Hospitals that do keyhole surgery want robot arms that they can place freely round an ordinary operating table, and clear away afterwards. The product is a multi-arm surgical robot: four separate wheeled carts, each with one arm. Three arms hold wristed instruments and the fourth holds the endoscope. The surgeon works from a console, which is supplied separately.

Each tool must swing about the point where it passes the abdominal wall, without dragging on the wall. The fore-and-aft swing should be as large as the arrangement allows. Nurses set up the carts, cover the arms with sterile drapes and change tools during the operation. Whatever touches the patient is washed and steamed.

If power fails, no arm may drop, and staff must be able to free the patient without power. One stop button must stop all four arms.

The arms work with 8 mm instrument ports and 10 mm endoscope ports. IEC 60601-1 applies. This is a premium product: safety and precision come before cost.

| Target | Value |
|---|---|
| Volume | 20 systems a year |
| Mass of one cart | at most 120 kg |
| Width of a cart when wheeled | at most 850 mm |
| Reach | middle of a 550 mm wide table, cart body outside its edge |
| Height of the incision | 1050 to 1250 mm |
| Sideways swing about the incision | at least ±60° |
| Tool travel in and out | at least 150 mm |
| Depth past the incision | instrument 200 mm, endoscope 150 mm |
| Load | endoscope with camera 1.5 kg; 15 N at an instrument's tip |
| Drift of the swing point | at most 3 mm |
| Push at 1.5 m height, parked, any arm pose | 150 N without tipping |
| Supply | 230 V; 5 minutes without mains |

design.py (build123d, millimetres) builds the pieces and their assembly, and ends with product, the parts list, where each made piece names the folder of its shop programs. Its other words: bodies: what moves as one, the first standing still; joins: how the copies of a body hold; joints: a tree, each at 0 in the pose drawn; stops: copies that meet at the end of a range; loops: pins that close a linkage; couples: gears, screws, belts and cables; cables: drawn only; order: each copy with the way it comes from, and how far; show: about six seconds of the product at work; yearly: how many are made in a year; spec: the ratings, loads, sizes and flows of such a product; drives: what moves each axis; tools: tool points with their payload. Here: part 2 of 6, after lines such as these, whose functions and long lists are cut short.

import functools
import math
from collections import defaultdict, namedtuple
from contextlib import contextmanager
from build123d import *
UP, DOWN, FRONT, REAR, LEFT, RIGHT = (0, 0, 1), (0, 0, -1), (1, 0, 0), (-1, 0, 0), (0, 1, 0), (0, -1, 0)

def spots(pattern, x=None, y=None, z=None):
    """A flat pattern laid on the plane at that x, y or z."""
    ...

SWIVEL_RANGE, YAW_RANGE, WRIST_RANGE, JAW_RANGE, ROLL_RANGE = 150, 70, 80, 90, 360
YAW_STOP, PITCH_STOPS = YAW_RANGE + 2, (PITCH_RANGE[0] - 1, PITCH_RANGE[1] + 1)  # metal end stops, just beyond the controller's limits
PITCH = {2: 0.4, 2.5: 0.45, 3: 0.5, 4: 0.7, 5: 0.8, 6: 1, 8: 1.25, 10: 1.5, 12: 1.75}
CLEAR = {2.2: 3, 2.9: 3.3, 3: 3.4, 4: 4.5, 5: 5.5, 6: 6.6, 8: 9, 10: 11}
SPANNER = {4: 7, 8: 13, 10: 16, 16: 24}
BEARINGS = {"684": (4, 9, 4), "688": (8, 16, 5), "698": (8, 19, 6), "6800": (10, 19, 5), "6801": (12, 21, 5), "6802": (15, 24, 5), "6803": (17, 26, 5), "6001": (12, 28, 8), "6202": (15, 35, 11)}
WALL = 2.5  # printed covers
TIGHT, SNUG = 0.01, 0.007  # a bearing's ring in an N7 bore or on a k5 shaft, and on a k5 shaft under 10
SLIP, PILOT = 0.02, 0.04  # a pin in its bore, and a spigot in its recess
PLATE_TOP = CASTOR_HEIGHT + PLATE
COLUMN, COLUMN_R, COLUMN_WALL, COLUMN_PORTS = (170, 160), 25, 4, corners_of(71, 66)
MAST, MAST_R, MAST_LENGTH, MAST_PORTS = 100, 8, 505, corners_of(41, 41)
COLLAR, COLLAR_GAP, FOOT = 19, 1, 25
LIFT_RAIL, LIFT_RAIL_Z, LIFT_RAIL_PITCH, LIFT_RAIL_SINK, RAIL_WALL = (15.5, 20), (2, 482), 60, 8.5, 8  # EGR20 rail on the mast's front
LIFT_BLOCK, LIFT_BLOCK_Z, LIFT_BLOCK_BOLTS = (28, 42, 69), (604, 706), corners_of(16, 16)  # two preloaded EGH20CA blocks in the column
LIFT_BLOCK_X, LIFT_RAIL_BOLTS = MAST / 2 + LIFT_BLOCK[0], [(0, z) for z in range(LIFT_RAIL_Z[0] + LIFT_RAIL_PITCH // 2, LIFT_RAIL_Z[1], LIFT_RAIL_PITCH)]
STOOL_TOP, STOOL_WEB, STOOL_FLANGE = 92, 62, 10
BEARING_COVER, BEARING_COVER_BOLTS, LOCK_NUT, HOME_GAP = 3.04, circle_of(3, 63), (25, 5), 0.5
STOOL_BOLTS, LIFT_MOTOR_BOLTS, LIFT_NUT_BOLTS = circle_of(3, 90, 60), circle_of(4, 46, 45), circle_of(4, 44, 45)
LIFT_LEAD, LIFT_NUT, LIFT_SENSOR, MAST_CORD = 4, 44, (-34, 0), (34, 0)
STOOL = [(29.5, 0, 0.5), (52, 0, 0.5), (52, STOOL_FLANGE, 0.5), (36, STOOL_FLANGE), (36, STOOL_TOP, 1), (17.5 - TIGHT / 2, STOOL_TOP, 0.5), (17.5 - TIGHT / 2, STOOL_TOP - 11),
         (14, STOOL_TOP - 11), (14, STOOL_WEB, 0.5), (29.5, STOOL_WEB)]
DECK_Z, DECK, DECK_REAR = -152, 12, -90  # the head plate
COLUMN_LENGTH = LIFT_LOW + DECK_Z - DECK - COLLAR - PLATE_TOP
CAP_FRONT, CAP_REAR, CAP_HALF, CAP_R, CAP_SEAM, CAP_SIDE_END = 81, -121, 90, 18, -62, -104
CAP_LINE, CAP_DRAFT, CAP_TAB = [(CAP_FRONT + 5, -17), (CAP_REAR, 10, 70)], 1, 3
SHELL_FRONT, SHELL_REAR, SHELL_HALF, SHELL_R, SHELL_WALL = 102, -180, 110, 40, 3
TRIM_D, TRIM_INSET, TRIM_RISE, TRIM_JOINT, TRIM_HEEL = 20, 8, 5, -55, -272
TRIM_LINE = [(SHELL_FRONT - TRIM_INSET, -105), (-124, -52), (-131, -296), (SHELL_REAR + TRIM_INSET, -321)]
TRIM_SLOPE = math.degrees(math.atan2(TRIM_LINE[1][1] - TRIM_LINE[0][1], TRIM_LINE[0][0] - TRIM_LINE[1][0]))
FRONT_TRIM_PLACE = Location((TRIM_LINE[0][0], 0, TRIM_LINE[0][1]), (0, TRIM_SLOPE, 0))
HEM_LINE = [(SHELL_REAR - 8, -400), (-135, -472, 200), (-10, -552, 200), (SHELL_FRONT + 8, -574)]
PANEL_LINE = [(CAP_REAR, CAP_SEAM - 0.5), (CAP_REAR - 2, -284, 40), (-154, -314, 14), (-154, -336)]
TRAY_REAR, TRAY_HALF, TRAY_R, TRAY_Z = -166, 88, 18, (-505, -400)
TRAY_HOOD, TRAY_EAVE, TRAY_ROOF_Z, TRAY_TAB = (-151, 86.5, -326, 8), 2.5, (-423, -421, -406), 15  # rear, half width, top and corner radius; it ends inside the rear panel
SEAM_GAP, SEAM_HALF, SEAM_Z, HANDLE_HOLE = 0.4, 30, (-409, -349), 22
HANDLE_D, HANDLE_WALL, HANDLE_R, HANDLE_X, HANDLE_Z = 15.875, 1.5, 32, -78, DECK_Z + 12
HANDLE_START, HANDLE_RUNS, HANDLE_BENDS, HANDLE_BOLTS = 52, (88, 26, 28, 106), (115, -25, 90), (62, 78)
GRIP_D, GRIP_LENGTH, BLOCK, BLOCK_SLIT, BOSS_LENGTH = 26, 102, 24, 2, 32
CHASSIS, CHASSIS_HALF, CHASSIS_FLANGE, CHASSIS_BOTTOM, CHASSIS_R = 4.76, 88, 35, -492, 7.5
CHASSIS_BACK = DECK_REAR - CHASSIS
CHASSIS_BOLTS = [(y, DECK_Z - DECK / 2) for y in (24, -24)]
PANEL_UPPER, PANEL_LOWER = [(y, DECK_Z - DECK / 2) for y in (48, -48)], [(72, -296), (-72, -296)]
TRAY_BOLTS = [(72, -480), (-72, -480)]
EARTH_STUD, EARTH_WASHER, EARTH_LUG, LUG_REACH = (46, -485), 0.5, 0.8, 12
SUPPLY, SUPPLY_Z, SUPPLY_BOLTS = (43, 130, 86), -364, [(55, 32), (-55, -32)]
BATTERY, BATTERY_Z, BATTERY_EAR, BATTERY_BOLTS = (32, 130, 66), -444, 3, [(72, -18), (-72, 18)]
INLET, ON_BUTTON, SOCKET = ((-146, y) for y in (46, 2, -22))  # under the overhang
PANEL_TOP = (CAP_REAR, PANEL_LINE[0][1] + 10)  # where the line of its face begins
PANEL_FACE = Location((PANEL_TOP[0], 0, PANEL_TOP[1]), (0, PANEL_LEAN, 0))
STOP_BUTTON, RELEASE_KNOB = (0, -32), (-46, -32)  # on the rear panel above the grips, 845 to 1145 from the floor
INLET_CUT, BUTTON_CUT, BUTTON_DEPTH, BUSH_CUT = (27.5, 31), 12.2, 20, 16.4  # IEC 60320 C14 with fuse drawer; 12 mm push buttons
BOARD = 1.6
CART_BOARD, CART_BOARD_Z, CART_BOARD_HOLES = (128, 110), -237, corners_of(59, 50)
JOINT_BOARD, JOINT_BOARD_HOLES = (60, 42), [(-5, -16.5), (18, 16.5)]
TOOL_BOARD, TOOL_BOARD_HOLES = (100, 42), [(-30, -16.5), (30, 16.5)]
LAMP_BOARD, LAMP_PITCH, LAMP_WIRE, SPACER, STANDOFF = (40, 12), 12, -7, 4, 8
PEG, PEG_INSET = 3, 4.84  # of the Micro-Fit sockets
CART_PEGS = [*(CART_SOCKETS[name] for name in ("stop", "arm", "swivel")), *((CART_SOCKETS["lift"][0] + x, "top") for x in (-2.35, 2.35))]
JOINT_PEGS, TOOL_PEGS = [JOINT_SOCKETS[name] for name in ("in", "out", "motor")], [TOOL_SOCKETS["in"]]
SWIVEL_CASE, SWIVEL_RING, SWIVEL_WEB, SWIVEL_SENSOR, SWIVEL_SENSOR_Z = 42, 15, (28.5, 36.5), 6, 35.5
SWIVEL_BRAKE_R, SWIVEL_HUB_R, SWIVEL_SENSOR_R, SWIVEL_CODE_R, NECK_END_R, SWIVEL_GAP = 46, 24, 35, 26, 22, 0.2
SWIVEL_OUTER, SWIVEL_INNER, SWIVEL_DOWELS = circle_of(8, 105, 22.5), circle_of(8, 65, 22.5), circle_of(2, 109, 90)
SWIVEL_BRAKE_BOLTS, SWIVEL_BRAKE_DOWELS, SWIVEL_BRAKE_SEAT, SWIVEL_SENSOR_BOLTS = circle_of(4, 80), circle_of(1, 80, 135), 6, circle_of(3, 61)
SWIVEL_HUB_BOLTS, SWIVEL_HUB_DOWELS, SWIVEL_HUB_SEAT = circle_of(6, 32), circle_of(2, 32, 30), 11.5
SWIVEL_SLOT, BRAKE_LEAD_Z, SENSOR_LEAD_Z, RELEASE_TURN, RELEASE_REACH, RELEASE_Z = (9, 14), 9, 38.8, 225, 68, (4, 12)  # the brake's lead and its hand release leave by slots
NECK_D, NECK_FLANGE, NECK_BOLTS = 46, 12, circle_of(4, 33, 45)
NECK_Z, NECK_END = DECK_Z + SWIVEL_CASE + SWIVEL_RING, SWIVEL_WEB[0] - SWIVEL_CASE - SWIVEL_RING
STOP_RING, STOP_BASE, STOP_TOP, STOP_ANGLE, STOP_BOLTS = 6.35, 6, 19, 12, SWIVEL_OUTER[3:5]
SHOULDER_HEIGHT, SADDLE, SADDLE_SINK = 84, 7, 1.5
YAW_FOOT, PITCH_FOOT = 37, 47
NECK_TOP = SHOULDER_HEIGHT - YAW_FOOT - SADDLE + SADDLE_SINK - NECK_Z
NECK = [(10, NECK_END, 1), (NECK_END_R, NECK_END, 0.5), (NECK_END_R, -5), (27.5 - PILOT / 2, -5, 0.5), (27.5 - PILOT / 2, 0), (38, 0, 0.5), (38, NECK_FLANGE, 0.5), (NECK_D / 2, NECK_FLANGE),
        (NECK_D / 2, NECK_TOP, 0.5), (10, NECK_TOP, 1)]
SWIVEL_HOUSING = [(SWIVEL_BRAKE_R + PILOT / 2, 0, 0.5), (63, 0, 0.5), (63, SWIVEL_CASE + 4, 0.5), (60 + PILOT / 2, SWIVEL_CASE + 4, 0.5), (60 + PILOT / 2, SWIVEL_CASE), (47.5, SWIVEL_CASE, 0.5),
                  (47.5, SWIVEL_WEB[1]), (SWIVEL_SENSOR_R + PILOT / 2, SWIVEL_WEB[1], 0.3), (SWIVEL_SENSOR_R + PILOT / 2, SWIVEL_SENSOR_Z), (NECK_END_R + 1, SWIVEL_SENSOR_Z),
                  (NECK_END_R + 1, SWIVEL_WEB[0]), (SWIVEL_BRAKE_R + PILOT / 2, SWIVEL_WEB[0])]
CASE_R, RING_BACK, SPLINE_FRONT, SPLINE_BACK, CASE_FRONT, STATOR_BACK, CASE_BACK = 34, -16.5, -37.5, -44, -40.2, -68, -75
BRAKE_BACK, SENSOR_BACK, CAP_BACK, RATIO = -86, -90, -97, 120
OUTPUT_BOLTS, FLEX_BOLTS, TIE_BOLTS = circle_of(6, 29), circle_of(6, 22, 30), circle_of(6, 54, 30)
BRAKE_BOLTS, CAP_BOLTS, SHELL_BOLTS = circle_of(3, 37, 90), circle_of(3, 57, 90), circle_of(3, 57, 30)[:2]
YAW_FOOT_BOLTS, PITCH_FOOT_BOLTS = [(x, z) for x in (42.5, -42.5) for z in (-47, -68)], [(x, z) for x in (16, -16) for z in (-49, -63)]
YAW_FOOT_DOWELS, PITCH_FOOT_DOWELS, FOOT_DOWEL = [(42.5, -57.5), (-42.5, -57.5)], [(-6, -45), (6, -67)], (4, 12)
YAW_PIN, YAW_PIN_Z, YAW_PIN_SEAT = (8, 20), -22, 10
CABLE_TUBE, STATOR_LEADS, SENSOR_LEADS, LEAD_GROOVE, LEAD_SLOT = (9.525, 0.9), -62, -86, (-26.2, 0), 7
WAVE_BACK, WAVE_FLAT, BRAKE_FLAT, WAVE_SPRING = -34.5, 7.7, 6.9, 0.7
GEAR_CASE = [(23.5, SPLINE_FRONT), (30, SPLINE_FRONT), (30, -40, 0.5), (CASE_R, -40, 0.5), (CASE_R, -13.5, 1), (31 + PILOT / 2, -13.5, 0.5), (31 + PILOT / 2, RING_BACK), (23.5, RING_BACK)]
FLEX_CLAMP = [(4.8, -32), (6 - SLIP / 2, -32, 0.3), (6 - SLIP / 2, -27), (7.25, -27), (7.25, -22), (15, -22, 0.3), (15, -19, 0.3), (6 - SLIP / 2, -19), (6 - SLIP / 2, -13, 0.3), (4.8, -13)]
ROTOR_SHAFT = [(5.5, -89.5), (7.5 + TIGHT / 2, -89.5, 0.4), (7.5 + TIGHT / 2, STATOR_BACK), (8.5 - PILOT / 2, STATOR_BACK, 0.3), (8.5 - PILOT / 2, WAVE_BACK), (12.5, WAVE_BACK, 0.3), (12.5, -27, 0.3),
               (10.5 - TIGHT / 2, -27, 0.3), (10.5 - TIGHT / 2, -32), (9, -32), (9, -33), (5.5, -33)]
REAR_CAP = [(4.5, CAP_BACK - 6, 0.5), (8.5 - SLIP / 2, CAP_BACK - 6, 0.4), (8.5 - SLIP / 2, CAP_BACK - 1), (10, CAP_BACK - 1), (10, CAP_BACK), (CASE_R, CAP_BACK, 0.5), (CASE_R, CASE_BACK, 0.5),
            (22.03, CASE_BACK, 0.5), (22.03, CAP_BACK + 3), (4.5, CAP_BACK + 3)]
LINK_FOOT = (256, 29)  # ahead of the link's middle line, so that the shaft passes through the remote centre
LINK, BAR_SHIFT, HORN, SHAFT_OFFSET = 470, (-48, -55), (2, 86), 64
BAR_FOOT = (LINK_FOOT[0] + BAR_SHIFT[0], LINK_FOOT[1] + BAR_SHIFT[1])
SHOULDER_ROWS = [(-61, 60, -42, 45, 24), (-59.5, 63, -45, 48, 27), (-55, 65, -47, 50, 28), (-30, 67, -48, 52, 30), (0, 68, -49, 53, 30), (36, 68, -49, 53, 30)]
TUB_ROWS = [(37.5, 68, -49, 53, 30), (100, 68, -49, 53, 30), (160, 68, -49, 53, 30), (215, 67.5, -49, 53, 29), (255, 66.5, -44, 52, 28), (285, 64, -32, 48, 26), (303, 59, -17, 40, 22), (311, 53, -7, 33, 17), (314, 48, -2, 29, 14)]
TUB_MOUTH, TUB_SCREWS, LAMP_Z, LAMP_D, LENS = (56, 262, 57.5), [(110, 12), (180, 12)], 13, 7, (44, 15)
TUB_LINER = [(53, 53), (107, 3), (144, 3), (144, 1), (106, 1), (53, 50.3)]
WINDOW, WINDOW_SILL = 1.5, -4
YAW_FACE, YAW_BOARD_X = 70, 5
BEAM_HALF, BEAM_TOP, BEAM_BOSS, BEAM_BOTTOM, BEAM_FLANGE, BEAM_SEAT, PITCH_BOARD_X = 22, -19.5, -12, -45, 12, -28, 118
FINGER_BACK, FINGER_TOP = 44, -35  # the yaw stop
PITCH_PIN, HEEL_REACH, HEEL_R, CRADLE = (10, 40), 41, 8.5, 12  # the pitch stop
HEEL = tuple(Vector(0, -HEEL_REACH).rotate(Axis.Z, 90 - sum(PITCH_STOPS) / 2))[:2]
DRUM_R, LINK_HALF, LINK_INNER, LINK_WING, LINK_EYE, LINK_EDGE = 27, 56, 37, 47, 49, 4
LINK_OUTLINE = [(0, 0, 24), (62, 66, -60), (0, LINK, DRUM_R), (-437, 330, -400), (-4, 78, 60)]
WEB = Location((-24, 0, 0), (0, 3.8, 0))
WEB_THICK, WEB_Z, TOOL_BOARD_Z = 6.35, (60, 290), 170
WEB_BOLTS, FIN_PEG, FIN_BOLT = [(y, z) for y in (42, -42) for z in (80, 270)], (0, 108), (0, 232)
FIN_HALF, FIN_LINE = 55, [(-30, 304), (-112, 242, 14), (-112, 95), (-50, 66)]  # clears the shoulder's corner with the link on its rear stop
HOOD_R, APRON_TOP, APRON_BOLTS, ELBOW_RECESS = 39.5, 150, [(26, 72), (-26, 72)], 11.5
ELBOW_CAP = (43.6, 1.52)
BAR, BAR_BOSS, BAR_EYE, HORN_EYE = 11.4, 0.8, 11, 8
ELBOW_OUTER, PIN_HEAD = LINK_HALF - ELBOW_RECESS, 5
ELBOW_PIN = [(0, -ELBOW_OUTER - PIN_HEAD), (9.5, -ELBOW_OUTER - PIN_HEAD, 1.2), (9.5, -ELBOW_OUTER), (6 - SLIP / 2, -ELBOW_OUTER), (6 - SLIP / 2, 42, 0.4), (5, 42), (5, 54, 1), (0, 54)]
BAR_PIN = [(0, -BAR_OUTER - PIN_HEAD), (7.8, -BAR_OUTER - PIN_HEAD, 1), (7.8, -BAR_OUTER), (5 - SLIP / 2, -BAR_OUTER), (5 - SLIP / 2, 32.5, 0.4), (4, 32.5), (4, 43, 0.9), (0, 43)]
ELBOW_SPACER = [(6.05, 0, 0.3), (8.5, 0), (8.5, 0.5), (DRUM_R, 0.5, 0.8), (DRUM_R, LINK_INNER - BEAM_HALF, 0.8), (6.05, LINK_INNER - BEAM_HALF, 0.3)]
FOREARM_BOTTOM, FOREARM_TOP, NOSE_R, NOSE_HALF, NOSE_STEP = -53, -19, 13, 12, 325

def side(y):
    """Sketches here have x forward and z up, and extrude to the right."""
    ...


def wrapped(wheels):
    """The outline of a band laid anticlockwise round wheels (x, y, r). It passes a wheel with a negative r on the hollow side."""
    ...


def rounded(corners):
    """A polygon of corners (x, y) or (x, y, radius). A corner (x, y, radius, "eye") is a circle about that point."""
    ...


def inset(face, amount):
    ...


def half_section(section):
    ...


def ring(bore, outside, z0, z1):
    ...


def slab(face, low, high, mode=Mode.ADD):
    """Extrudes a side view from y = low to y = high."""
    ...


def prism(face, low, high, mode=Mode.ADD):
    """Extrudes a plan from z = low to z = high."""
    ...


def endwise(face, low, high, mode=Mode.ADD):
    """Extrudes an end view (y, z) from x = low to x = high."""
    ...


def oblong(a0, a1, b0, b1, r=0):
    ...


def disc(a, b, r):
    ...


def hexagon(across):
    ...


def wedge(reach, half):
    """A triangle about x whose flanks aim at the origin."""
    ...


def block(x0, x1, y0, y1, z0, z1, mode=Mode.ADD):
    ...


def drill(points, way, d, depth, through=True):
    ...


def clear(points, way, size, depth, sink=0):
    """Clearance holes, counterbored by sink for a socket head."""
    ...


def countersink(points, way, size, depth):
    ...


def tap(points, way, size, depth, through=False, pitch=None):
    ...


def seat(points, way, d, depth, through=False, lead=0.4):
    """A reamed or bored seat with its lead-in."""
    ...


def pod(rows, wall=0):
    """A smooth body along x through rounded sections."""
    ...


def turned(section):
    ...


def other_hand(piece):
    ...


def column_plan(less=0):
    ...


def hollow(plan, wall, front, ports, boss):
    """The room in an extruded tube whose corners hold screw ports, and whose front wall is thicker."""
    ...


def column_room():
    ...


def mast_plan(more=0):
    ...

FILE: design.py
def mast_room():
    return hollow(mast_plan(), COLUMN_WALL, MAST / 2 - RAIL_WALL, MAST_PORTS, 6.5)


def ported_tube(plan, room, ports, size, length):
    with BuildPart() as part:
        prism(plan, 0, length)
        prism(room, 0, length, Mode.SUBTRACT)
        for x, y in ports:
            prism(disc(x, y, round(size - PITCH[size], 1) / 2), 0, length, Mode.SUBTRACT)
        tap(spots(ports, z=0), UP, size, 22)
        tap(spots(ports, z=length), DOWN, size, 22)
    return part.part


def lift_block_holes():
    return [(COLUMN[0] / 2, y, middle + z - PLATE_TOP) for middle in LIFT_BLOCK_Z for y, z in LIFT_BLOCK_BOLTS]


def make_column():
    with BuildPart() as part:
        add(ported_tube(column_plan(), column_room(), COLUMN_PORTS, 8, COLUMN_LENGTH))
        countersink(lift_block_holes(), REAR, 5, COLUMN[0] / 2 - LIFT_BLOCK_X)  # under the body
    return part.part


def make_mast():
    with BuildPart() as part:
        add(ported_tube(mast_plan(), mast_room(), MAST_PORTS, 6, MAST_LENGTH))
        tap(spots(LIFT_RAIL_BOLTS, x=MAST / 2), REAR, 5, RAIL_WALL, through=True)
    return part.part


def make_collar():
    """Closes the column and is the lift's lower stop. It stands clear of the mast, which the rail guides."""
    reach, half = MAST / 2 + LIFT_RAIL[0] + COLLAR_GAP, LIFT_RAIL[1] / 2 + 2 * COLLAR_GAP
    with BuildPart() as part:
        prism(column_plan(), 0, COLLAR)
        prism(mast_plan(COLLAR_GAP), 0, COLLAR, Mode.SUBTRACT)
        prism(oblong(0, reach + 4, -half, half, 7), 0, COLLAR, Mode.SUBTRACT)
        clear(spots(COLUMN_PORTS, z=COLLAR), DOWN, 8, COLLAR, sink=9)
    return part.part


def make_mast_foot():
    with BuildPart() as part:
        prism(mast_plan(), 0, FOOT)
        seat([(0, 0, FOOT)], DOWN, 30.1, FOOT, through=True)
        drill([(*MAST_CORD, FOOT)], DOWN, 10, FOOT)
        tap([(*LIFT_SENSOR, FOOT)], DOWN, 8, FOOT, through=True, pitch=1)
        clear(spots(LIFT_NUT_BOLTS, z=FOOT), DOWN, 5, FOOT)
        clear(spots(MAST_PORTS, z=FOOT), DOWN, 6, FOOT)
    return part.part


def make_lift_stool():
    with BuildPart() as part:
        revolve(half_section(STOOL), Axis.Z)
        tap(spots(STOOL_BOLTS, z=0), UP, 6, STOOL_FLANGE, through=True)
        clear(spots(LIFT_MOTOR_BOLTS, z=STOOL_TOP), DOWN, 4, STOOL_TOP - STOOL_WEB)
        tap(spots(BEARING_COVER_BOLTS, z=STOOL_TOP), DOWN, 4, 11)
    return part.part


def make_bearing_cover():
    """Holds the lead screw's bearing down, and is the steel that the home sensor sees."""
    with BuildPart() as part:
        prism(disc(0, 0, 40), 0, BEARING_COVER)
        for x, y, r in ((0, 0, 14.5), *((x, y, 4) for x, y in LIFT_MOTOR_BOLTS)):
            prism(disc(x, y, r), 0, BEARING_COVER, Mode.SUBTRACT)
        clear(spots(BEARING_COVER_BOLTS, z=BEARING_COVER), DOWN, 4, BEARING_COVER)
    return part.part


# ---------------------------------------------------------------- head and body

def cap_plan(less=0, rear=CAP_REAR - 10):
    return rounded([(CAP_FRONT - less, less - CAP_HALF, CAP_R - less), (CAP_FRONT - less, CAP_HALF - less, CAP_R - less), (rear, CAP_HALF - less), (rear, less - CAP_HALF)])


def make_head_plate():
    with BuildPart() as part:
        prism(cap_plan(rear=DECK_REAR), DECK_Z - DECK, DECK_Z)
        drill([(0, 0, DECK_Z)], DOWN, 24, DECK)
        clear(spots(MAST_PORTS, z=DECK_Z), DOWN, 6, DECK, sink=6.5)
        tap(spots(SWIVEL_OUTER, z=DECK_Z), DOWN, 5, DECK, through=True)
        seat(spots(SWIVEL_DOWELS, z=DECK_Z), DOWN, FOOT_DOWEL[0] - SLIP, DECK, through=True, lead=0.3)
        tap([(HANDLE_X, hand * y, DECK_Z) for y in HANDLE_BOLTS for hand in (1, -1)], DOWN, 6, DECK, through=True)
        tap(spots(CHASSIS_BOLTS, x=DECK_REAR), FRONT, 5, 11)
        tap(spots(PANEL_UPPER, x=DECK_REAR), FRONT, 4, 10)
        block(DECK_REAR, 0, -8, 8, DECK_Z - 7, DECK_Z, Mode.SUBTRACT)  # cable way
    return part.part


def make_swivel_housing():
    """Its web carries the brake below and the encoder above. Both, and the bearing, are centred in its bores."""
    (low, high), (wide, deep) = SWIVEL_WEB, SWIVEL_SLOT
    with BuildPart() as part:
        revolve(half_section(SWIVEL_HOUSING), Axis.Z)
        for turn in (180, RELEASE_TURN):
            prism(Rot(0, 0, turn) * oblong(SWIVEL_HUB_R, RELEASE_REACH, -wide / 2, wide / 2), 0, deep, Mode.SUBTRACT)
        clear(spots(SWIVEL_OUTER, z=SWIVEL_CASE), DOWN, 5, SWIVEL_CASE)
        tap(spots(SWIVEL_SENSOR_BOLTS, z=SWIVEL_SENSOR_Z), DOWN, 3, SWIVEL_SENSOR_Z - low, through=True)
        tap(spots(SWIVEL_BRAKE_BOLTS, z=low), UP, 5, high - low, through=True)
        seat(spots(SWIVEL_BRAKE_DOWELS, z=low), UP, FOOT_DOWEL[0] - SLIP, high - low, through=True, lead=0.3)
        seat(spots(SWIVEL_DOWELS, z=0), UP, FOOT_DOWEL[0] + SLIP, FOOT_DOWEL[1] / 2 + 1, lead=0.3)
        drill([(-63, 0, SENSOR_LEAD_Z)], FRONT, 4, 16)
    return part.part


def make_neck():
    """The brake's hub is dowelled and bolted to its lower end."""
    with BuildPart() as part:
        revolve(half_section(NECK), Axis.Z)
        clear(spots(SWIVEL_INNER, z=NECK_FLANGE), DOWN, 5, NECK_FLANGE)
        tap(spots(NECK_BOLTS, z=NECK_TOP), DOWN, 5, 13)
        tap(spots(SWIVEL_HUB_BOLTS, z=NECK_END), UP, 5, 15)
        seat(spots(SWIVEL_HUB_DOWELS, z=NECK_END), UP, FOOT_DOWEL[0] - SLIP, FOOT_DOWEL[1] / 2, lead=0.3)
    return part.part

def make_stop_ring():
    """Its finger meets the stop block flank on flank, and bears a full push at the arm's end."""
    with BuildPart() as part:
        prism(disc(0, 0, 39), 0, STOP_RING)
        prism(wedge(58, 180 - SWIVEL_RANGE - STOP_ANGLE), 0, STOP_RING)
        prism(disc(0, 0, NECK_D / 2 + 0.5), 0, STOP_RING, Mode.SUBTRACT)
        clear(spots(SWIVEL_INNER, z=STOP_RING), DOWN, 5, STOP_RING)
    return part.part


def make_stop_block():
    plan = wrapped([(*STOP_BOLTS[0], 7), (0, 0, 59), (*STOP_BOLTS[1], 7), (0, 0, -44.5)])
    with BuildPart() as part:
        prism(plan, 0, STOP_BASE)
        prism((plan & wedge(-70, STOP_ANGLE)).face(), STOP_BASE, STOP_TOP)
        clear(spots(STOP_BOLTS, z=STOP_BASE), DOWN, 5, STOP_BASE)
    return part.part


def chassis_holes():
    """y, z and diameter of the chassis' plain holes."""
    supply = [(y, z + SUPPLY_Z) for y, z in SUPPLY_BOLTS]
    return [*((*p, CLEAR[5]) for p in CHASSIS_BOLTS), *((*p, CLEAR[4]) for p in PANEL_UPPER + supply), *((y, z + CART_BOARD_Z, 4.2) for y, z in CART_BOARD_HOLES)]


def make_chassis():
    channel = lambda less, tip: rounded([(tip, less - CHASSIS_HALF), (tip, CHASSIS_HALF - less), (CHASSIS_BACK + less, CHASSIS_HALF - less, CHASSIS_R + CHASSIS - less), (CHASSIS_BACK + less, less - CHASSIS_HALF, CHASSIS_R + CHASSIS - less)])
    with BuildPart() as part:
        prism(channel(0, CHASSIS_BACK + CHASSIS_FLANGE), CHASSIS_BOTTOM, DECK_Z - DECK - 3)
        prism(channel(CHASSIS, 0), CHASSIS_BOTTOM, DECK_Z, Mode.SUBTRACT)
        block(CHASSIS_BACK, DECK_REAR, -72, 72, DECK_Z - DECK - 3, DECK_Z)
        block(CHASSIS_BACK, DECK_REAR, -10, 10, DECK_Z - 9, DECK_Z, Mode.SUBTRACT)
        for y, z, d in chassis_holes():
            endwise(disc(y, z, d / 2), CHASSIS_BACK, DECK_REAR, Mode.SUBTRACT)
        tap(spots([*PANEL_LOWER, *TRAY_BOLTS, EARTH_STUD, *((y, z + BATTERY_Z) for y, z in BATTERY_BOLTS)], x=CHASSIS_BACK), FRONT, 4, CHASSIS, through=True)
    return part.part


def shell_side():
    """The body shell's outline, seen from the side."""
    front, crest, knee, rear = TRIM_LINE
    return rounded([(SHELL_FRONT + 8, trim_at(SHELL_FRONT + 8) - TRIM_RISE), (crest[0] + TRIM_RISE, crest[1] - TRIM_RISE - 1, 36), (knee[0] + TRIM_RISE, knee[1] - TRIM_RISE + 2, 28),
                    (rear[0], rear[1] - TRIM_RISE, 10), (SHELL_REAR - 8, rear[1] - TRIM_RISE), *HEM_LINE])


def shell_skin(more=0):
    """The outside of the body shell, from one side of its seam round to the other."""
    with BuildPart() as body:
        prism(oblong(SHELL_REAR, SHELL_FRONT, -SHELL_HALF, SHELL_HALF, SHELL_R), -600, 0)
    with BuildPart() as outline:
        slab(inset(shell_side(), -more), -SHELL_HALF - 5, SHELL_HALF + 5)
        block(SHELL_REAR - 10, SHELL_REAR + 10, -SEAM_GAP / 2, SEAM_GAP / 2, -600, 0, Mode.SUBTRACT)
    return Shell([piece for face in body.faces().sort_by(Axis.Z)[1:-1] for piece in (face & outline.part).faces()])


def make_body_shell():
    with BuildPart() as part:
        add(Solid.thicken(shell_skin(), -SHELL_WALL))
        slab(disc(HANDLE_X, HANDLE_Z, HANDLE_HOLE / 2), -SHELL_HALF, SHELL_HALF, Mode.SUBTRACT)
    return part.part


def trim(corners, place=Location()):
    """A round bead along corners (x, y, z, radius), with a seat for the shell's edge. It is drawn about place."""
    skin = place.inverse() * shell_skin(0.1)
    with BuildPart() as part:
        with BuildLine() as line:
            FilletPolyline(*[(place.inverse() * Pos(p[:3])).position for p in corners], radius=[p[3] for p in corners[1:-1]])
        with BuildSketch(Plane(line.line @ 0, z_dir=line.line % 0)):
            Circle(TRIM_D / 2)
        sweep()
        add(Solid.thicken(skin, -SHELL_WALL - 0.1), mode=Mode.SUBTRACT)
        add(Solid.thicken(skin, 4), mode=Mode.SUBTRACT)
    return part.part


def both_sides(corners):
    return [*corners, *((x, -y, z, r) for x, y, z, r in corners[::-1])]


def trim_at(x):
    return TRIM_LINE[0][1] + (TRIM_LINE[0][0] - x) * math.tan(math.radians(TRIM_SLOPE))


def trim_heel(z):
    (x0, z0), (x1, z1) = TRIM_LINE[1:3]
    return x0 + (x1 - x0) * (z - z0) / (z1 - z0), SHELL_HALF - TRIM_INSET, z, 0


def make_front_trim():
    y, (x, z) = SHELL_HALF - TRIM_INSET, TRIM_LINE[0]
    return trim(both_sides([(TRIM_JOINT + 0.1, y, trim_at(TRIM_JOINT + 0.1), 0), (x, y, z, SHELL_R - TRIM_INSET)]), FRONT_TRIM_PLACE)


def make_side_trim_left():
    y, (x, z) = SHELL_HALF - TRIM_INSET, TRIM_LINE[1]
    return trim([(TRIM_JOINT, y, trim_at(TRIM_JOINT), 0), (x, y, z, 41), trim_heel(TRIM_HEEL)])


def make_side_trim_right():
    return other_hand(make_side_trim_left())


def make_rear_trim():
    y, (knee, rear) = SHELL_HALF - TRIM_INSET, TRIM_LINE[2:]
    with BuildPart() as part:
        add(trim(both_sides([trim_heel(TRIM_HEEL - 0.1), (knee[0], y, knee[1], 22), (rear[0], y, rear[1], SHELL_R - TRIM_INSET)])))
        block(SHELL_REAR - 4, SHELL_REAR + SHELL_WALL + 0.1, -1, 1, -600, rear[1] - TRIM_RISE + 0.1, Mode.SUBTRACT)  # over the seam
    return part.part


def make_seam_plate():
    """Closes the shell's seam. Its fork takes the tray's tab, so that the shell can't swing on the handles."""
    back, (low, high), outer, inner, rim = SHELL_REAR + SHELL_WALL + 0.05, SEAM_Z, TRAY_REAR - 0.3, TRAY_REAR + WALL + 0.3, TRAY_Z[1] + 0.5
    with BuildPart() as part:
        endwise(oblong(-SEAM_HALF, SEAM_HALF, low, high, 5), back, back + 3)
        slab(rounded([(back, low), (outer - 1.5, low), (outer, low + 3), (outer, rim), (inner, rim), (inner, low + 3), (inner + 1.5, low), (inner + 4, low), (inner + 4, rim + 5), (back, rim + 18)]), -TRAY_TAB, TRAY_TAB)
    return part.part


def cap_dome(less=0):
    front, crest = CAP_LINE
    with BuildPart() as part:
        slab(inset(rounded([(front[0] + 10, DECK_Z - 20), (front[0] + 10, front[1] - 1), crest, (CAP_REAR, DECK_Z - 20)]), less), -CAP_HALF - 1, CAP_HALF + 1)
        extrude(Plane.XY.offset(DECK_Z - 10) * cap_plan(less - 1), amount=30 - DECK_Z, taper=CAP_DRAFT, mode=Mode.INTERSECT)
        top = [e for e in part.edges() if (e.center().Z > -40 or e.center().X < CAP_REAR + 5 and e.center().Z > -140) and (abs(e.center().Y) > 60 or e.center().X > 60)]
        fillet(top, 8 - less)
    return part.part


def cap_opening():
    """What is open at the cap's back, for the rear panel and the handle blocks, seen from the side."""
    front, top = HANDLE_X + BLOCK / 2 + 0.5, DECK_Z + BLOCK + 1
    return rounded([(-150, DECK_Z), (front + 1.5, DECK_Z), (front, top, 1), (CAP_SIDE_END + 3.4, top, 1), (CAP_SIDE_END, CAP_SEAM, 1), (-150, CAP_SEAM)])


def make_cap():
    with BuildPart() as part:
        add(cap_dome())
        add(cap_dome(WALL), mode=Mode.SUBTRACT)
        block(-150, 100, -100, 100, DECK_Z - 20, DECK_Z, Mode.SUBTRACT)
        slab(cap_opening(), -100, 100, Mode.SUBTRACT)
        prism(disc(0, 0, NECK_D / 2 + 1), -30, 20, Mode.SUBTRACT)
    return part.part


def make_cap_tab():
    """Is glued into the cap and reaches down behind the chassis."""
    (y, z), foot, top = PANEL_UPPER[0], DECK_Z + BLOCK + 3, -100
    wall = lambda at, less=0: (CAP_HALF + 0.95 - WALL - less - (at - DECK_Z + 10) * math.tan(math.radians(CAP_DRAFT)), at)
    with BuildPart() as part:
        endwise(rounded([(y - 7, z - 6, 3), wall(z - 6), wall(top), wall(top, 8), (y - 7, z + 8, 6)]), -CAP_TAB / 2, CAP_TAB / 2)
        endwise(rounded([wall(foot), wall(top), wall(top, 2), wall(foot, 2)]), -4.5, 4.5)
        clear([(-CAP_TAB / 2, y, z)], FRONT, 4, CAP_TAB)
    return part.part


def screw_posts(pattern, outside, foot, within):
    """Hollow posts from a cover's wall to the chassis, for M4 screws."""
    for y, z in pattern:
        add(Solid.make_cylinder(6, foot - outside, Plane((outside, y, z), z_dir=FRONT)) & within)
    clear(spots(pattern, x=outside), FRONT, 4, foot - outside, sink=foot - outside - 3)


def panel_dome(less=0):
    bottom = PANEL_LINE[-1]
    line = [PANEL_TOP, *PANEL_LINE[1:-1], (bottom[0], bottom[1] - 10)]
    with BuildPart() as part:
        slab(inset(rounded([*line, (-80, line[-1][1]), (-80, line[0][1])]), less), less - CAP_HALF, CAP_HALF - less)
        fillet([e for e in part.edges() if abs(e.center().Y) > 80 and e.bounding_box().max.X < -110], 8 - less)
    return part.part


def make_rear_panel():
    with BuildPart() as part:
        add(panel_dome())
        add(panel_dome(WALL), mode=Mode.SUBTRACT)
        block(-170, CAP_SIDE_END - 0.5, -100, 100, PANEL_LINE[-1][1], PANEL_LINE[0][1], Mode.INTERSECT)
        screw_posts(PANEL_UPPER, -130, CHASSIS_BACK - CAP_TAB, panel_dome(1))
        screw_posts(PANEL_LOWER, -146, CHASSIS_BACK, panel_dome(1))
        drill([(PANEL_FACE * Pos(-1, *spot)).position for spot in (STOP_BUTTON, RELEASE_KNOB)], tuple(Plane(PANEL_FACE).x_dir), BUSH_CUT, WALL + 2)
    return part.part


def tray_plan(less=0):
    return oblong(TRAY_REAR + less, 0, less - TRAY_HALF, TRAY_HALF - less, TRAY_R - less)


def tray_dome(less=0):
    """A tub, a sloping roof with an eave, and a hood that rises inside the rear panel."""
    (rear, half, top, r), (under, eave, ridge), out = TRAY_HOOD, TRAY_ROOF_Z, less or -TRAY_EAVE
    hood = oblong(rear + less, 0, less - half, half - less, r - less)
    with BuildPart() as part:
        prism(tray_plan(less), TRAY_Z[0] + less, under)
        fillet(part.edges().group_by(Axis.Z)[0], 6 - less)
        prism(tray_plan(out), under, eave)
        loft([Plane.XY.offset(eave) * tray_plan(out), Plane.XY.offset(ridge) * hood], ruled=True)
        prism(hood, ridge, top + less)
    return part.part


def inlet_plan(more=0):
    a, b = (size / 2 + more for size in INLET_CUT)
    return oblong(-a, a, -b, b)


def make_socket_tray():
    """What is spilt down the rear panel runs over the outside of its hood, and drips off the eave clear of inlet and supply."""
    with BuildPart() as part:
        add(tray_dome())
        block(TRAY_REAR, TRAY_REAR + WALL, -TRAY_TAB, TRAY_TAB, TRAY_ROOF_Z[0], TRAY_Z[1])
        add(tray_dome(WALL), mode=Mode.SUBTRACT)
        block(CHASSIS_BACK, 10, -100, 100, TRAY_Z[0], TRAY_HOOD[2], Mode.SUBTRACT)
        screw_posts(TRAY_BOLTS, TRAY_REAR, CHASSIS_BACK, tray_dome(1))
        prism(Pos(INLET) * inlet_plan(), TRAY_Z[0], TRAY_Z[0] + WALL, Mode.SUBTRACT)
        drill(spots([SOCKET], z=TRAY_Z[0]), UP, BUSH_CUT, WALL)
        drill(spots([ON_BUTTON], z=TRAY_Z[0]), UP, BUTTON_CUT, WALL)
        for k in range(-3, 4):  # air slots under the supply
            prism(oblong(-128, -102, 14 * k - 2, 14 * k + 2, 1.9), TRAY_Z[0], TRAY_Z[0] + WALL, Mode.SUBTRACT)
    return part.part


def handle_path():
    """The handle's middle line, from inside the body to the end of its grip."""
    at, way, edges = Vector(0, HANDLE_START), Vector(0, 1), []
    for run, bend in zip(HANDLE_RUNS, (*HANDLE_BENDS, 0)):
        edges.append(Edge.make_line(at, at := at + way * run))
        if bend:
            centre = at + way.rotate(Axis.Z, math.copysign(90, bend)) * HANDLE_R
            edges.append(Edge.make_tangent_arc(at, way, at := centre + (at - centre).rotate(Axis.Z, bend)))
            way = way.rotate(Axis.Z, bend)
    return Wire(edges)


def make_handle():
    with BuildPart() as part:
        with BuildSketch(side(HANDLE_START)):
            Circle(HANDLE_D / 2)
            Circle(HANDLE_D / 2 - HANDLE_WALL, mode=Mode.SUBTRACT)
        sweep(path=handle_path())
        clear([(0, y, HANDLE_D / 2) for y in HANDLE_BOLTS], DOWN, 6, HANDLE_D)
    return part.part


def make_handle_block():
    """Slit along one side: the bolts that pin the handle also draw the block shut on it."""
    end = SHELL_HALF - SHELL_WALL - 0.4
    with BuildPart() as part:
        block(-BLOCK / 2, BLOCK / 2, HANDLE_START, end, -BLOCK / 2, BLOCK / 2)
        block(-BLOCK / 2, -7.5, HANDLE_START, end, -BLOCK_SLIT / 2, BLOCK_SLIT / 2, Mode.SUBTRACT)
        drill([(0, HANDLE_START, 0)], LEFT, 16, end - HANDLE_START)
        clear([(0, y, BLOCK / 2) for y in HANDLE_BOLTS], DOWN, 6, BLOCK)
    return part.part


def make_handle_boss():
    with BuildPart() as part:
        with BuildSketch(Plane.XZ):
            with BuildLine():
                Polyline((10, BOSS_LENGTH), (8.2, BOSS_LENGTH), (8.2, -SHELL_WALL), (10.7, -SHELL_WALL), (10.7, 0), (25, 0), (25, 1))
                ThreePointArc((25, 1), (13.5, 13), (10, BOSS_LENGTH))
            make_face()
        revolve(axis=Axis.Z)
    return part.part


def at_edge(size, socket_, out):
    """A point that far outside a board's edge, in line with a socket."""
    along, edge = socket_
    return {"top": (along, size[1] / 2 + out), "bottom": (along, -size[1] / 2 - out), "end": (-size[0] / 2 - out, along)}[edge]


def bare_board(size, holes=(), pegs=()):
    with BuildPart() as part:
        prism(oblong(-size[0] / 2, size[0] / 2, -size[1] / 2, size[1] / 2), 0, BOARD)
        if holes:
            drill(spots(holes, z=BOARD), DOWN, 3.2, BOARD)
            drill(spots([at_edge(size, peg, -PEG_INSET) for peg in pegs], z=BOARD), DOWN, PEG, BOARD)
    return part.part


def make_cart_board():
    return bare_board(CART_BOARD, CART_BOARD_HOLES, CART_PEGS)


def make_joint_board():
    return bare_board(JOINT_BOARD, JOINT_BOARD_HOLES, JOINT_PEGS)


def make_tool_board():
    return bare_board(TOOL_BOARD, TOOL_BOARD_HOLES, TOOL_PEGS)


def make_lamp_board():
    return bare_board(LAMP_BOARD)


# ---------------------------------------------------------------- drive cartridge

def make_pitch_gear_case():
    """Its wall is closed all round, and keeps the gear's grease in."""
    with BuildPart() as part:
        revolve(half_section(GEAR_CASE), Axis.Z)
        clear(spots(TIE_BOLTS, z=RING_BACK), DOWN, 3, RING_BACK - SPLINE_FRONT)
    return part.part


def make_gear_case():
    with BuildPart() as part:
        add(make_pitch_gear_case())
        for hand in (1, -1):  # for the yaw axis' stop pins
            seat([(hand * CASE_R, 0, YAW_PIN_Z)], (-hand, 0, 0), YAW_PIN[0] - SLIP, YAW_PIN_SEAT + 1, through=True, lead=0)
    return part.part


def make_flexspline_clamp():
    with BuildPart() as part:
        revolve(half_section(FLEX_CLAMP), Axis.Z)
        clear(spots(FLEX_BOLTS, z=-19), DOWN, 4, 3)
    return part.part


def make_rotor_shaft():
    with BuildPart() as part:
        revolve(half_section(ROTOR_SHAFT), Axis.Z)
        block(WAVE_FLAT, 9, -6, 6, STATOR_BACK, WAVE_BACK, Mode.SUBTRACT)  # drives the wave generator
        block(BRAKE_FLAT, 9, -6, 6, SENSOR_BACK, CASE_BACK, Mode.SUBTRACT)  # drives the brake disc
    return part.part


def tube(size, z0, z1):
    with BuildPart() as part:
        revolve(ring(size[0] - 2 * size[1], size[0], z0, z1), Axis.Z)
    return part.part


def make_cable_tube():
    return tube(CABLE_TUBE, CAP_BACK + 3.5, -13)


def make_rear_cap():
    with BuildPart() as part:
        revolve(half_section(REAR_CAP), Axis.Z)
        clear(spots(CAP_BOLTS, z=CAP_BACK), UP, 3, CASE_BACK - CAP_BACK, sink=4)
        tap(spots(SHELL_BOLTS, z=CAP_BACK), UP, 4, 9)
        block(-CASE_R, -20, -LEAD_SLOT / 2, LEAD_SLOT / 2, SENSOR_LEADS - LEAD_SLOT / 2, CASE_BACK, Mode.SUBTRACT)  # slides over the leads of brake and encoder
    return part.part


def motor_seats():
    """The inside of a motor case: circular spline, stator and rear bearing are seated from one side. A wave spring sets the bearing while its glue cures."""
    _, outside, width = BEARINGS["6802"]
    floor = STATOR_BACK - width - WAVE_SPRING
    seat([(0, 0, CASE_FRONT)], DOWN, 60 + SLIP, CASE_FRONT - SPLINE_BACK)
    seat([(0, 0, SPLINE_BACK)], DOWN, 48.04, SPLINE_BACK - STATOR_BACK)
    seat([(0, 0, STATOR_BACK)], DOWN, outside + SLIP, width + WAVE_SPRING)
    drill([(0, 0, floor)], DOWN, 20, floor - CASE_BACK)
    tap(spots(TIE_BOLTS, z=SPLINE_BACK), DOWN, 3, 8)
    tap(spots(BRAKE_BOLTS, z=CASE_BACK), UP, 3, STATOR_BACK - CASE_BACK, through=True)
    tap(spots(CAP_BOLTS, z=CASE_BACK), UP, 3, 8.5)
    drill([(*LEAD_GROOVE, SPLINE_BACK)], DOWN, 6, SPLINE_BACK - STATOR_LEADS + 2.5, through=False)  # the stator's lead lies in this groove on its way in
    drill([(-CASE_R, 0, STATOR_LEADS)], FRONT, 5, CASE_R + LEAD_GROOVE[0] - 1)


def yaw_board_holes():
    return [(YAW_BOARD_X + x, z) for x, z in JOINT_BOARD_HOLES]


def make_yaw_case():
    top = 10 - YAW_FOOT
    with BuildPart() as part:
        prism(rounded([(48, -YAW_FOOT), (48, top), (CASE_R, top, 3.5), (CASE_R, CASE_R, 14), (-CASE_R, CASE_R, 14), (-CASE_R, top, 3.5), (-48, top), (-48, -YAW_FOOT)]), CASE_BACK, CASE_FRONT)
        motor_seats()
        clear(spots(YAW_FOOT_BOLTS, y=-YAW_FOOT), LEFT, 5, 10)
        seat(spots(YAW_FOOT_DOWELS, y=-YAW_FOOT), LEFT, FOOT_DOWEL[0] + SLIP, 10, through=True, lead=0.3)
        tap([(CASE_R, -z, x - YAW_FACE) for x, z in yaw_board_holes()], REAR, 3, 6)
    return part.part


def make_pitch_case():
    with BuildPart() as part:
        prism(wrapped([(-24, -PITCH_FOOT, 0), (24, -PITCH_FOOT, 0), (24, 3 - PITCH_FOOT, 0), (0, 0, CASE_R), (-24, 3 - PITCH_FOOT, 0)]), CASE_BACK, CASE_FRONT)
        motor_seats()
        tap(spots(PITCH_FOOT_BOLTS, y=-PITCH_FOOT), LEFT, 5, 11.5)
        seat(spots(PITCH_FOOT_DOWELS, y=-PITCH_FOOT), LEFT, FOOT_DOWEL[0] + SLIP, FOOT_DOWEL[1] / 2 + 1, lead=0.3)
    return part.part


# ---------------------------------------------------------------- shoulder and tub

def on_shoulder(pattern, sunk=0):
    return [(YAW_FACE + z, y, -YAW_FOOT - sunk) for y, z in pattern]


def make_shoulder_plate():
    low, front, rear = -YAW_FOOT - SADDLE, YAW_FACE + CASE_FRONT, YAW_FACE + CASE_BACK
    with BuildPart() as part:
        prism(rounded([(front, -48), (front, 48), (rear, 48), (-26, 20, 6), (-26, -20, 6), (rear, -48)]), low, -YAW_FOOT)
        prism(oblong(-40, 9, -4, 4, 3.5), low, -YAW_FOOT, Mode.SUBTRACT)  # cable way
        prism(disc(0, 0, NECK_D / 2 + 0.05), low, low + SADDLE_SINK, Mode.SUBTRACT)
        countersink(spots(NECK_BOLTS, z=-YAW_FOOT), DOWN, 5, SADDLE - SADDLE_SINK)
        tap(on_shoulder(YAW_FOOT_BOLTS), DOWN, 5, SADDLE, through=True)
        seat(on_shoulder(YAW_FOOT_DOWELS), DOWN, FOOT_DOWEL[0] - SLIP, SADDLE, through=True, lead=0.3)
    return part.part


def window_shape(less=0):
    _, half, _, top, r = SHOULDER_ROWS[0]
    return inset(rounded([(half - 1, WINDOW_SILL, 3), (half - 1, top - 1, r - 1), (1 - half, top - 1, r - 1), (1 - half, WINDOW_SILL, 3)]), less)


def make_shoulder_shell():
    rear, front = SHOULDER_ROWS[0][0], SHOULDER_ROWS[-1][0]
    with BuildPart() as part:
        add(pod(SHOULDER_ROWS))
        add(pod([(rear + 4, *SHOULDER_ROWS[2][1:]), *SHOULDER_ROWS[3:-1], (front + 1, *SHOULDER_ROWS[-1][1:])], WALL), mode=Mode.SUBTRACT)
        prism(wrapped([(0, 0, NECK_D / 2 + 0.7), (60, 0, NECK_D / 2 + 0.7)]), -60, -40, Mode.SUBTRACT)
        for y, z in SHELL_BOLTS:
            endwise(disc(y, z, 6), rear + 1, YAW_FACE + CAP_BACK)
        endwise(window_shape(), rear - 1, rear + WINDOW, Mode.SUBTRACT)
        clear(spots(SHELL_BOLTS, x=rear), FRONT, 4, YAW_FACE + CAP_BACK - rear, sink=YAW_FACE + CAP_BACK - rear - 3)
    return part.part


def make_shoulder_window():
    with BuildPart() as part:
        endwise(window_shape(0.3), SHOULDER_ROWS[0][0], SHOULDER_ROWS[0][0] + WINDOW)
    return part.part


def on_beam(pattern):
    return [(LINK_FOOT[0] + x, -LINK_EYE - z) for x, z in pattern]


def pitch_board_holes():
    return [(PITCH_BOARD_X - x, -y) for x, y in JOINT_BOARD_HOLES]


def bearing_pair(centre, half, name):
    """Two seats with a shoulder each, in line across the piece."""
    x, z = centre
    _, outside, width = BEARINGS[name]
    seat([(x, half, z)], RIGHT, outside - TIGHT, width)
    seat([(x, -half, z)], LEFT, outside - TIGHT, width)
    drill([(x, half - width, z)], RIGHT, outside - 3, 2 * (half - width))


def yaw_finger():
    """Seen along the yaw axis. Each flank lies flat on a stop pin at the end of the travel."""
    a, r = math.radians(90 - YAW_STOP), YAW_PIN[0] / 2
    half = lambda z: -z * math.tan(a) - r / math.cos(a)
    return rounded([(hand * half(z), z) for hand, z in ((1, BEAM_BOTTOM), (1, FINGER_TOP), (-1, FINGER_TOP), (-1, BEAM_BOTTOM))])


def pitch_cradle():
    """Seen from the side, about the pitch axis. The pin in the link's heel swings in its slot, from one horn to the other."""
    r, half = PITCH_PIN[0] / 2 + 0.6, (PITCH_STOPS[1] - PITCH_STOPS[0]) / 2
    ends = [tuple(Vector(-hand * 0.6, -HEEL_REACH).rotate(Axis.Z, hand * half))[:2] for hand in (1, -1)]
    slot = rounded([(*ends[0], r, "eye"), (*ends[1], r, "eye"), (ends[1][0], r - PITCH_FOOT, r, "eye"), (ends[0][0], r - PITCH_FOOT, r, "eye")])
    boss = BEAM_BOSS - LINK_FOOT[1]
    return rounded([(37, -27, 5), (-37, -27, 5), (-37, boss, 5.5), (-46, boss), (-46, -58), (24, -58), (37, -45, 8)]).cut(disc(0, 0, CASE_R + 4), slot).faces().sort_by(SortBy.AREA)[-1]

def make_yaw_beam():
    x, foot, flange = LINK_FOOT[0], LINK_FOOT[1] - PITCH_FOOT, YAW_FACE + BEAM_FLANGE
    with BuildPart() as part:
        slab(rounded([(YAW_FACE, BEAM_BOTTOM), (x - 36, BEAM_BOTTOM, 30), (x + 24, -29), (x + 24, foot), (x - 32, foot, 10), (x - 38, BEAM_BOSS, 2), (BAR_FOOT[0] - 14, BEAM_BOSS, 5),
                      (BAR_FOOT[0] - 24, BEAM_TOP, 8), (flange, BEAM_TOP), (flange, 19), (YAW_FACE, 19)]), -BEAM_HALF, BEAM_HALF)
        endwise(disc(0, 0, 5.98), YAW_FACE - 2, YAW_FACE)
        endwise(yaw_finger(), FINGER_BACK, YAW_FACE)
        slab(Pos(LINK_FOOT) * pitch_cradle(), -BEAM_HALF, CRADLE - BEAM_HALF)
        drill([(YAW_FACE - 2, 0, 0)], FRONT, 8, BEAM_FLANGE + 2)
        clear(spots(OUTPUT_BOLTS, x=YAW_FACE), FRONT, 4, BEAM_FLANGE)
        bearing_pair(BAR_FOOT, BEAM_HALF, "6800")
        clear(spots(on_beam(PITCH_FOOT_BOLTS), z=BEAM_BOTTOM), UP, 5, foot - BEAM_BOTTOM, sink=BEAM_SEAT - BEAM_BOTTOM)
        seat(spots(on_beam(PITCH_FOOT_DOWELS), z=foot), DOWN, FOOT_DOWEL[0] - SLIP, FOOT_DOWEL[1] / 2, lead=0.3)
        tap(spots(pitch_board_holes(), z=BEAM_TOP), DOWN, 3, 8)
        tap([(x, hand * y, BEAM_BOTTOM) for x, y in TUB_SCREWS for hand in (1, -1)], UP, 4, 8)
    return part.part


def lens_shape(less=0):
    return oblong(less - LENS[0] / 2, LENS[0] / 2 - less, LAMP_Z - LENS[1] / 2 + less, LAMP_Z + LENS[1] / 2 - less, 4 - less)


@functools.cache
def make_tub_shell_left():
    rear, front, half = TUB_MOUTH
    nose = TUB_ROWS[-1][0]
    _, wide, low, high, r = TUB_ROWS[0]
    with BuildPart() as liner:  # hides the board under the mouth
        endwise(inset(oblong(-wide, wide, low, high, r), 1.5), 0, nose)
        slab(rounded(TUB_LINER), 0.1, wide, Mode.INTERSECT)
    with BuildPart() as part:
        add(pod(TUB_ROWS))
        add(pod([(TUB_ROWS[0][0] - 1, *TUB_ROWS[0][1:]), *TUB_ROWS[1:-3], (301.5, *TUB_ROWS[-3][1:]), (nose - 4, *TUB_ROWS[-2][1:])], WALL), mode=Mode.SUBTRACT)
        block(0, 400, -100, 0.1, -100, 100, Mode.SUBTRACT)
        prism(oblong(rear, front + 18, -half, half, 7), 20, 70, Mode.SUBTRACT)
        slab(disc(*LINK_FOOT, CASE_R + 1.5), 0, LINK_EYE, Mode.SUBTRACT)
        slab(disc(*LINK_FOOT, HOOD_R + 1.2), 0, LINK_INNER + 0.5, Mode.SUBTRACT)
        add(liner.part)
        for x, y in TUB_SCREWS:
            prism(disc(x, y, 8), TUB_ROWS[0][2] + 1, BEAM_BOTTOM)
        countersink(spots(TUB_SCREWS, z=TUB_ROWS[0][2]), UP, 4, BEAM_BOTTOM - TUB_ROWS[0][2])
        endwise(lens_shape(), nose - 6, nose + 1, Mode.SUBTRACT)
    return part.part


def make_tub_shell_right():
    return other_hand(make_tub_shell_left())


def make_lamp_lens():
    nose = TUB_ROWS[-1][0]
    with BuildPart() as part:
        endwise(lens_shape(0.15), nose - 8, nose)
        endwise(oblong(-18, 18, LAMP_Z - 4.5, LAMP_Z + 4.5, 1), nose - 8, nose - 1.5, Mode.SUBTRACT)
        for k in (-1, 0, 1):  # a round window before each lamp
            endwise(disc(k * LAMP_PITCH, LAMP_Z, LAMP_D / 2), nose - 0.5, nose, Mode.SUBTRACT)
    return part.part


# ---------------------------------------------------------------- lower link and rear bars

def link_side(hand):
    """One side of the lower link: a plate with a thick rib along its front, left for hand = 1."""
    span = lambda a, b: sorted((hand * a, hand * b))
    heel = [(-66, -4, -40), (*HEEL, HEEL_R)] if hand < 0 else []  # carries the pitch axis' stop pin
    with BuildPart() as part:
        slab(wrapped(LINK_OUTLINE + heel), *span(LINK_INNER, LINK_HALF))
        fillet(part.faces().sort_by(Axis.Y)[-1 if hand > 0 else 0].edges(), LINK_EDGE)
        behind = rounded([(0, -60), (0, LINK - 36, 8), (-90, LINK - 10), (-90, -60)])
        extrude(WEB * (side(span(0, LINK_WING)[0]) * behind), amount=LINK_WING, dir=LEFT, mode=Mode.SUBTRACT)
        slab(disc(0, 0, CASE_R + 3 if hand > 0 else CASE_R - 2), *span(0, LINK_EYE), Mode.SUBTRACT)
        seat([(0, hand * LINK_HALF, LINK)], (0, -hand, 0), 44, 1.5, lead=0)
        seat([(0, hand * (LINK_HALF - 1.5), LINK)], (0, -hand, 0), 28, ELBOW_RECESS - 1.5, lead=0)
        seat([(0, hand * LINK_INNER, LINK)], (0, hand, 0), 12.02, LINK_HALF - LINK_INNER - ELBOW_RECESS, through=True)
        tap([(WEB * Pos(0, y, z)).position for y, z in WEB_BOLTS if y * hand > 0], tuple(Plane(WEB).x_dir), 4, 9)
        if hand > 0:
            _, outside, width = BEARINGS["6803"]
            seat([(0, LINK_EYE, 0)], LEFT, outside - TIGHT, width)
            drill([(0, LINK_EYE + width, 0)], LEFT, 22, 2)
        else:
            slab(disc(0, 0, 5.98), -LINK_EYE, 2 - LINK_EYE)
            countersink(spots(OUTPUT_BOLTS, y=-LINK_HALF), LEFT, 4, LINK_HALF - LINK_EYE)
            seat(spots([HEEL], y=-LINK_HALF), LEFT, PITCH_PIN[0] - SLIP, LINK_HALF - LINK_INNER, through=True, lead=0.3)
    return part.part


def make_link_side_left():
    return link_side(1)


def make_link_side_right():
    return link_side(-1)


def tool_board_holes():
    return [(y, TOOL_BOARD_Z + z) for z, y in TOOL_BOARD_HOLES]


def make_link_web():
    with BuildPart() as part:
        endwise(oblong(0.1 - LINK_WING, LINK_WING - 0.1, *WEB_Z, 3), -WEB_THICK, 0)
        clear(spots(WEB_BOLTS, x=-WEB_THICK), FRONT, 4, WEB_THICK)
        clear(spots(APRON_BOLTS, x=-WEB_THICK), FRONT, 3, WEB_THICK)
        countersink(spots([FIN_BOLT], x=0), REAR, 3, WEB_THICK)
        drill(spots([FIN_PEG], x=0), REAR, 6.5, WEB_THICK)
        tap(spots(tool_board_holes(), x=-WEB_THICK), FRONT, 3, WEB_THICK, through=True)
    return part.part


def make_link_apron():
    """Closes the link's foot: a hood over the pitch drive that sweeps up to the web."""
    on_web = lambda x, z: tuple((WEB * Pos(x, 0, z)).position)[::2]
    outline, half = wrapped([(0, 0, HOOD_R), (70, 110, -78), (*on_web(2, APRON_TOP), 0), (*on_web(0, APRON_TOP), 0), (*on_web(0, WEB_Z[0]), 0)]), LINK_INNER - 0.3
    with BuildPart() as part:
        slab(outline, -half, half)
        slab(wrapped([(0, 0, HOOD_R - WALL), (70, 110, -78 - WALL), (*on_web(WALL, 100), 0), (*on_web(WALL, 40), 0)]), WALL - half, half - WALL, Mode.SUBTRACT)
        slab(disc(0, 0, CASE_R + 1.5), -LINK_INNER, LINK_INNER, Mode.SUBTRACT)
        slab(rounded([(0, 0), (54, -20), (54, -60), (-60, -60), (-60, WEB_Z[0] + 2), (-10, WEB_Z[0] + 2), (-10, 10)]), -LINK_INNER, LINK_INNER, Mode.SUBTRACT)
        for y, z in APRON_BOLTS:
            post = WEB * Plane((0, y, z), z_dir=FRONT).location
            add(Solid.make_cylinder(3.8, 12, Plane(post)))
            drill([post.position], tuple(Plane(post).z_dir), 2.3, 11, through=False)
    return part.part


def fin_dome(less=0):
    top, crest, heel, toe = FIN_LINE
    with BuildPart() as part:
        slab(inset(rounded([(top[0] + 21, top[1] + 15.5), crest, (heel[0], heel[1] - 60), (0, heel[1] - 60)]), less), less - FIN_HALF, FIN_HALF - less)
        fillet([e for e in part.edges() if abs(e.center().Y) > 40 and e.center().X < -50 and e.center().Z > heel[1]], 8 - less)
    return part.part


def make_fin_cover():
    """A peg below and one screw above the apron hold it, so that the tool board is reached with the arm whole."""
    top, crest, heel, toe = FIN_LINE
    with BuildPart() as part:
        add(fin_dome())
        add(fin_dome(WALL), mode=Mode.SUBTRACT)
        slab(rounded([(heel[0] - 5, heel[1] + 2), toe, (top[0], top[1] + 5), (heel[0] - 5, top[1] + 5)]), -60, 60, Mode.INTERSECT)
        slab(inset(wrapped(LINK_OUTLINE), -0.3), -60, 60, Mode.SUBTRACT)
        endwise(oblong(-LINK_INNER - 1, LINK_INNER + 1, 245, 340, 5), -100, 0, Mode.SUBTRACT)  # the rear bars leave here
        lower, upper = (Plane(WEB * Plane((-WEB_THICK, *spot), z_dir=REAR).location) for spot in (FIN_PEG, FIN_BOLT))
        add([Solid.make_cone(4.5, 7, 110, post) & fin_dome(1) for post in (lower, upper)])
        add(Solid.make_cone(2.8, 3, 5, lower.offset(-5)))
        drill([upper.origin], tuple(upper.z_dir), 4, 7, through=False)
    return part.part


def make_rear_bar():
    horn = (HORN[0], LINK + HORN[1])
    with BuildPart() as part:
        slab(rounded([(0, 0, BAR_EYE, "eye"), (-7, 62, 100), (-7, 312, 200), (-35, 418, 120), (-35, LINK - 7, 4), (-16, LINK - 15, -8, "eye"), (0, LINK, BAR_EYE, "eye"), (-16, LINK + 15, -8, "eye"), (-35, LINK + 7, 4),
                      (-35, LINK + 23, 16), (*horn, HORN_EYE, "eye"), (-49, LINK + 28, 30), (-49, 416, 134), (-21, 310, 186), (-21, 58, 114)]), -BAR / 2, BAR / 2)
        for z in (0, LINK):
            slab(disc(0, z, 6.4), -BAR / 2 - BAR_BOSS, BAR / 2 + BAR_BOSS)
        seat([(0, BAR / 2 + BAR_BOSS, z) for z in (0, LINK)], RIGHT, 10.02, BAR + 2 * BAR_BOSS, through=True, lead=0.3)
        seat([(horn[0], BAR / 2, horn[1])], RIGHT, 8, BAR, through=True, lead=0.3)
    return part.part


def hexagon_pin(section, thread):
    """Its head takes the same spanner as its nut."""
    end = section[0][1]
    with BuildPart() as part:
        revolve(half_section(section), Axis.Z)
        prism(disc(0, 0, 12).cut(hexagon(SPANNER[thread])).face(), end, end + PIN_HEAD, Mode.SUBTRACT)
    return part.part


def make_elbow_pin():
    return hexagon_pin(ELBOW_PIN, 10)


def make_bar_pin():
    return hexagon_pin(BAR_PIN, 8)


def make_elbow_spacer():
    return turned(ELBOW_SPACER)


def race_sleeve_section(name, half):
    """Lies between the inner rings of a pair of bearings and takes the nut's pull."""
    inside, outside, width = BEARINGS[name]
    return [(inside / 2 + 0.1, width - half, 0.3), (inside / 2 + 0.15 * (outside - inside), width - half), (inside / 2 + 0.15 * (outside - inside), half - width), (inside / 2 + 0.1, half - width, 0.3)]


def make_elbow_sleeve():
    return turned(race_sleeve_section("6001", BEAM_HALF))


def make_bar_sleeve():
    return turned(race_sleeve_section("6800", BEAM_HALF))


def make_nose_sleeve():
    return turned(race_sleeve_section("698", NOSE_HALF))


def make_elbow_cap():
    with BuildPart() as part:
        prism(disc(0, 0, ELBOW_CAP[0] / 2), 0, ELBOW_CAP[1])
    return part.part


def make_drum_cap():
    """Covers a rear bar's eye; the bar's lug leaves through the notch."""
    length, rest = LINK_WING - 1.5 - BEAM_HALF - 0.5, BAR + BAR_BOSS - 0.5
    with BuildPart() as part:
        revolve(half_section([(DRUM_R - 2, 0), (DRUM_R, 0), (DRUM_R, length), (0, length), (0, length - 2), (8.5, length - 2), (8.5, rest), (BAR_EYE + 0.2, rest), (BAR_EYE + 0.2, rest - 6),
                              (BAR_EYE + 2.2, rest - 6), (BAR_EYE + 2.2, length - 2), (DRUM_R - 2, length - 2)]), Axis.Z)
        fillet(part.edges().group_by(Axis.Z)[-1].filter_by(GeomType.CIRCLE), 2)
        block(-DRUM_R, 0, -10, 10, 0, rest, Mode.SUBTRACT)
    return part.part
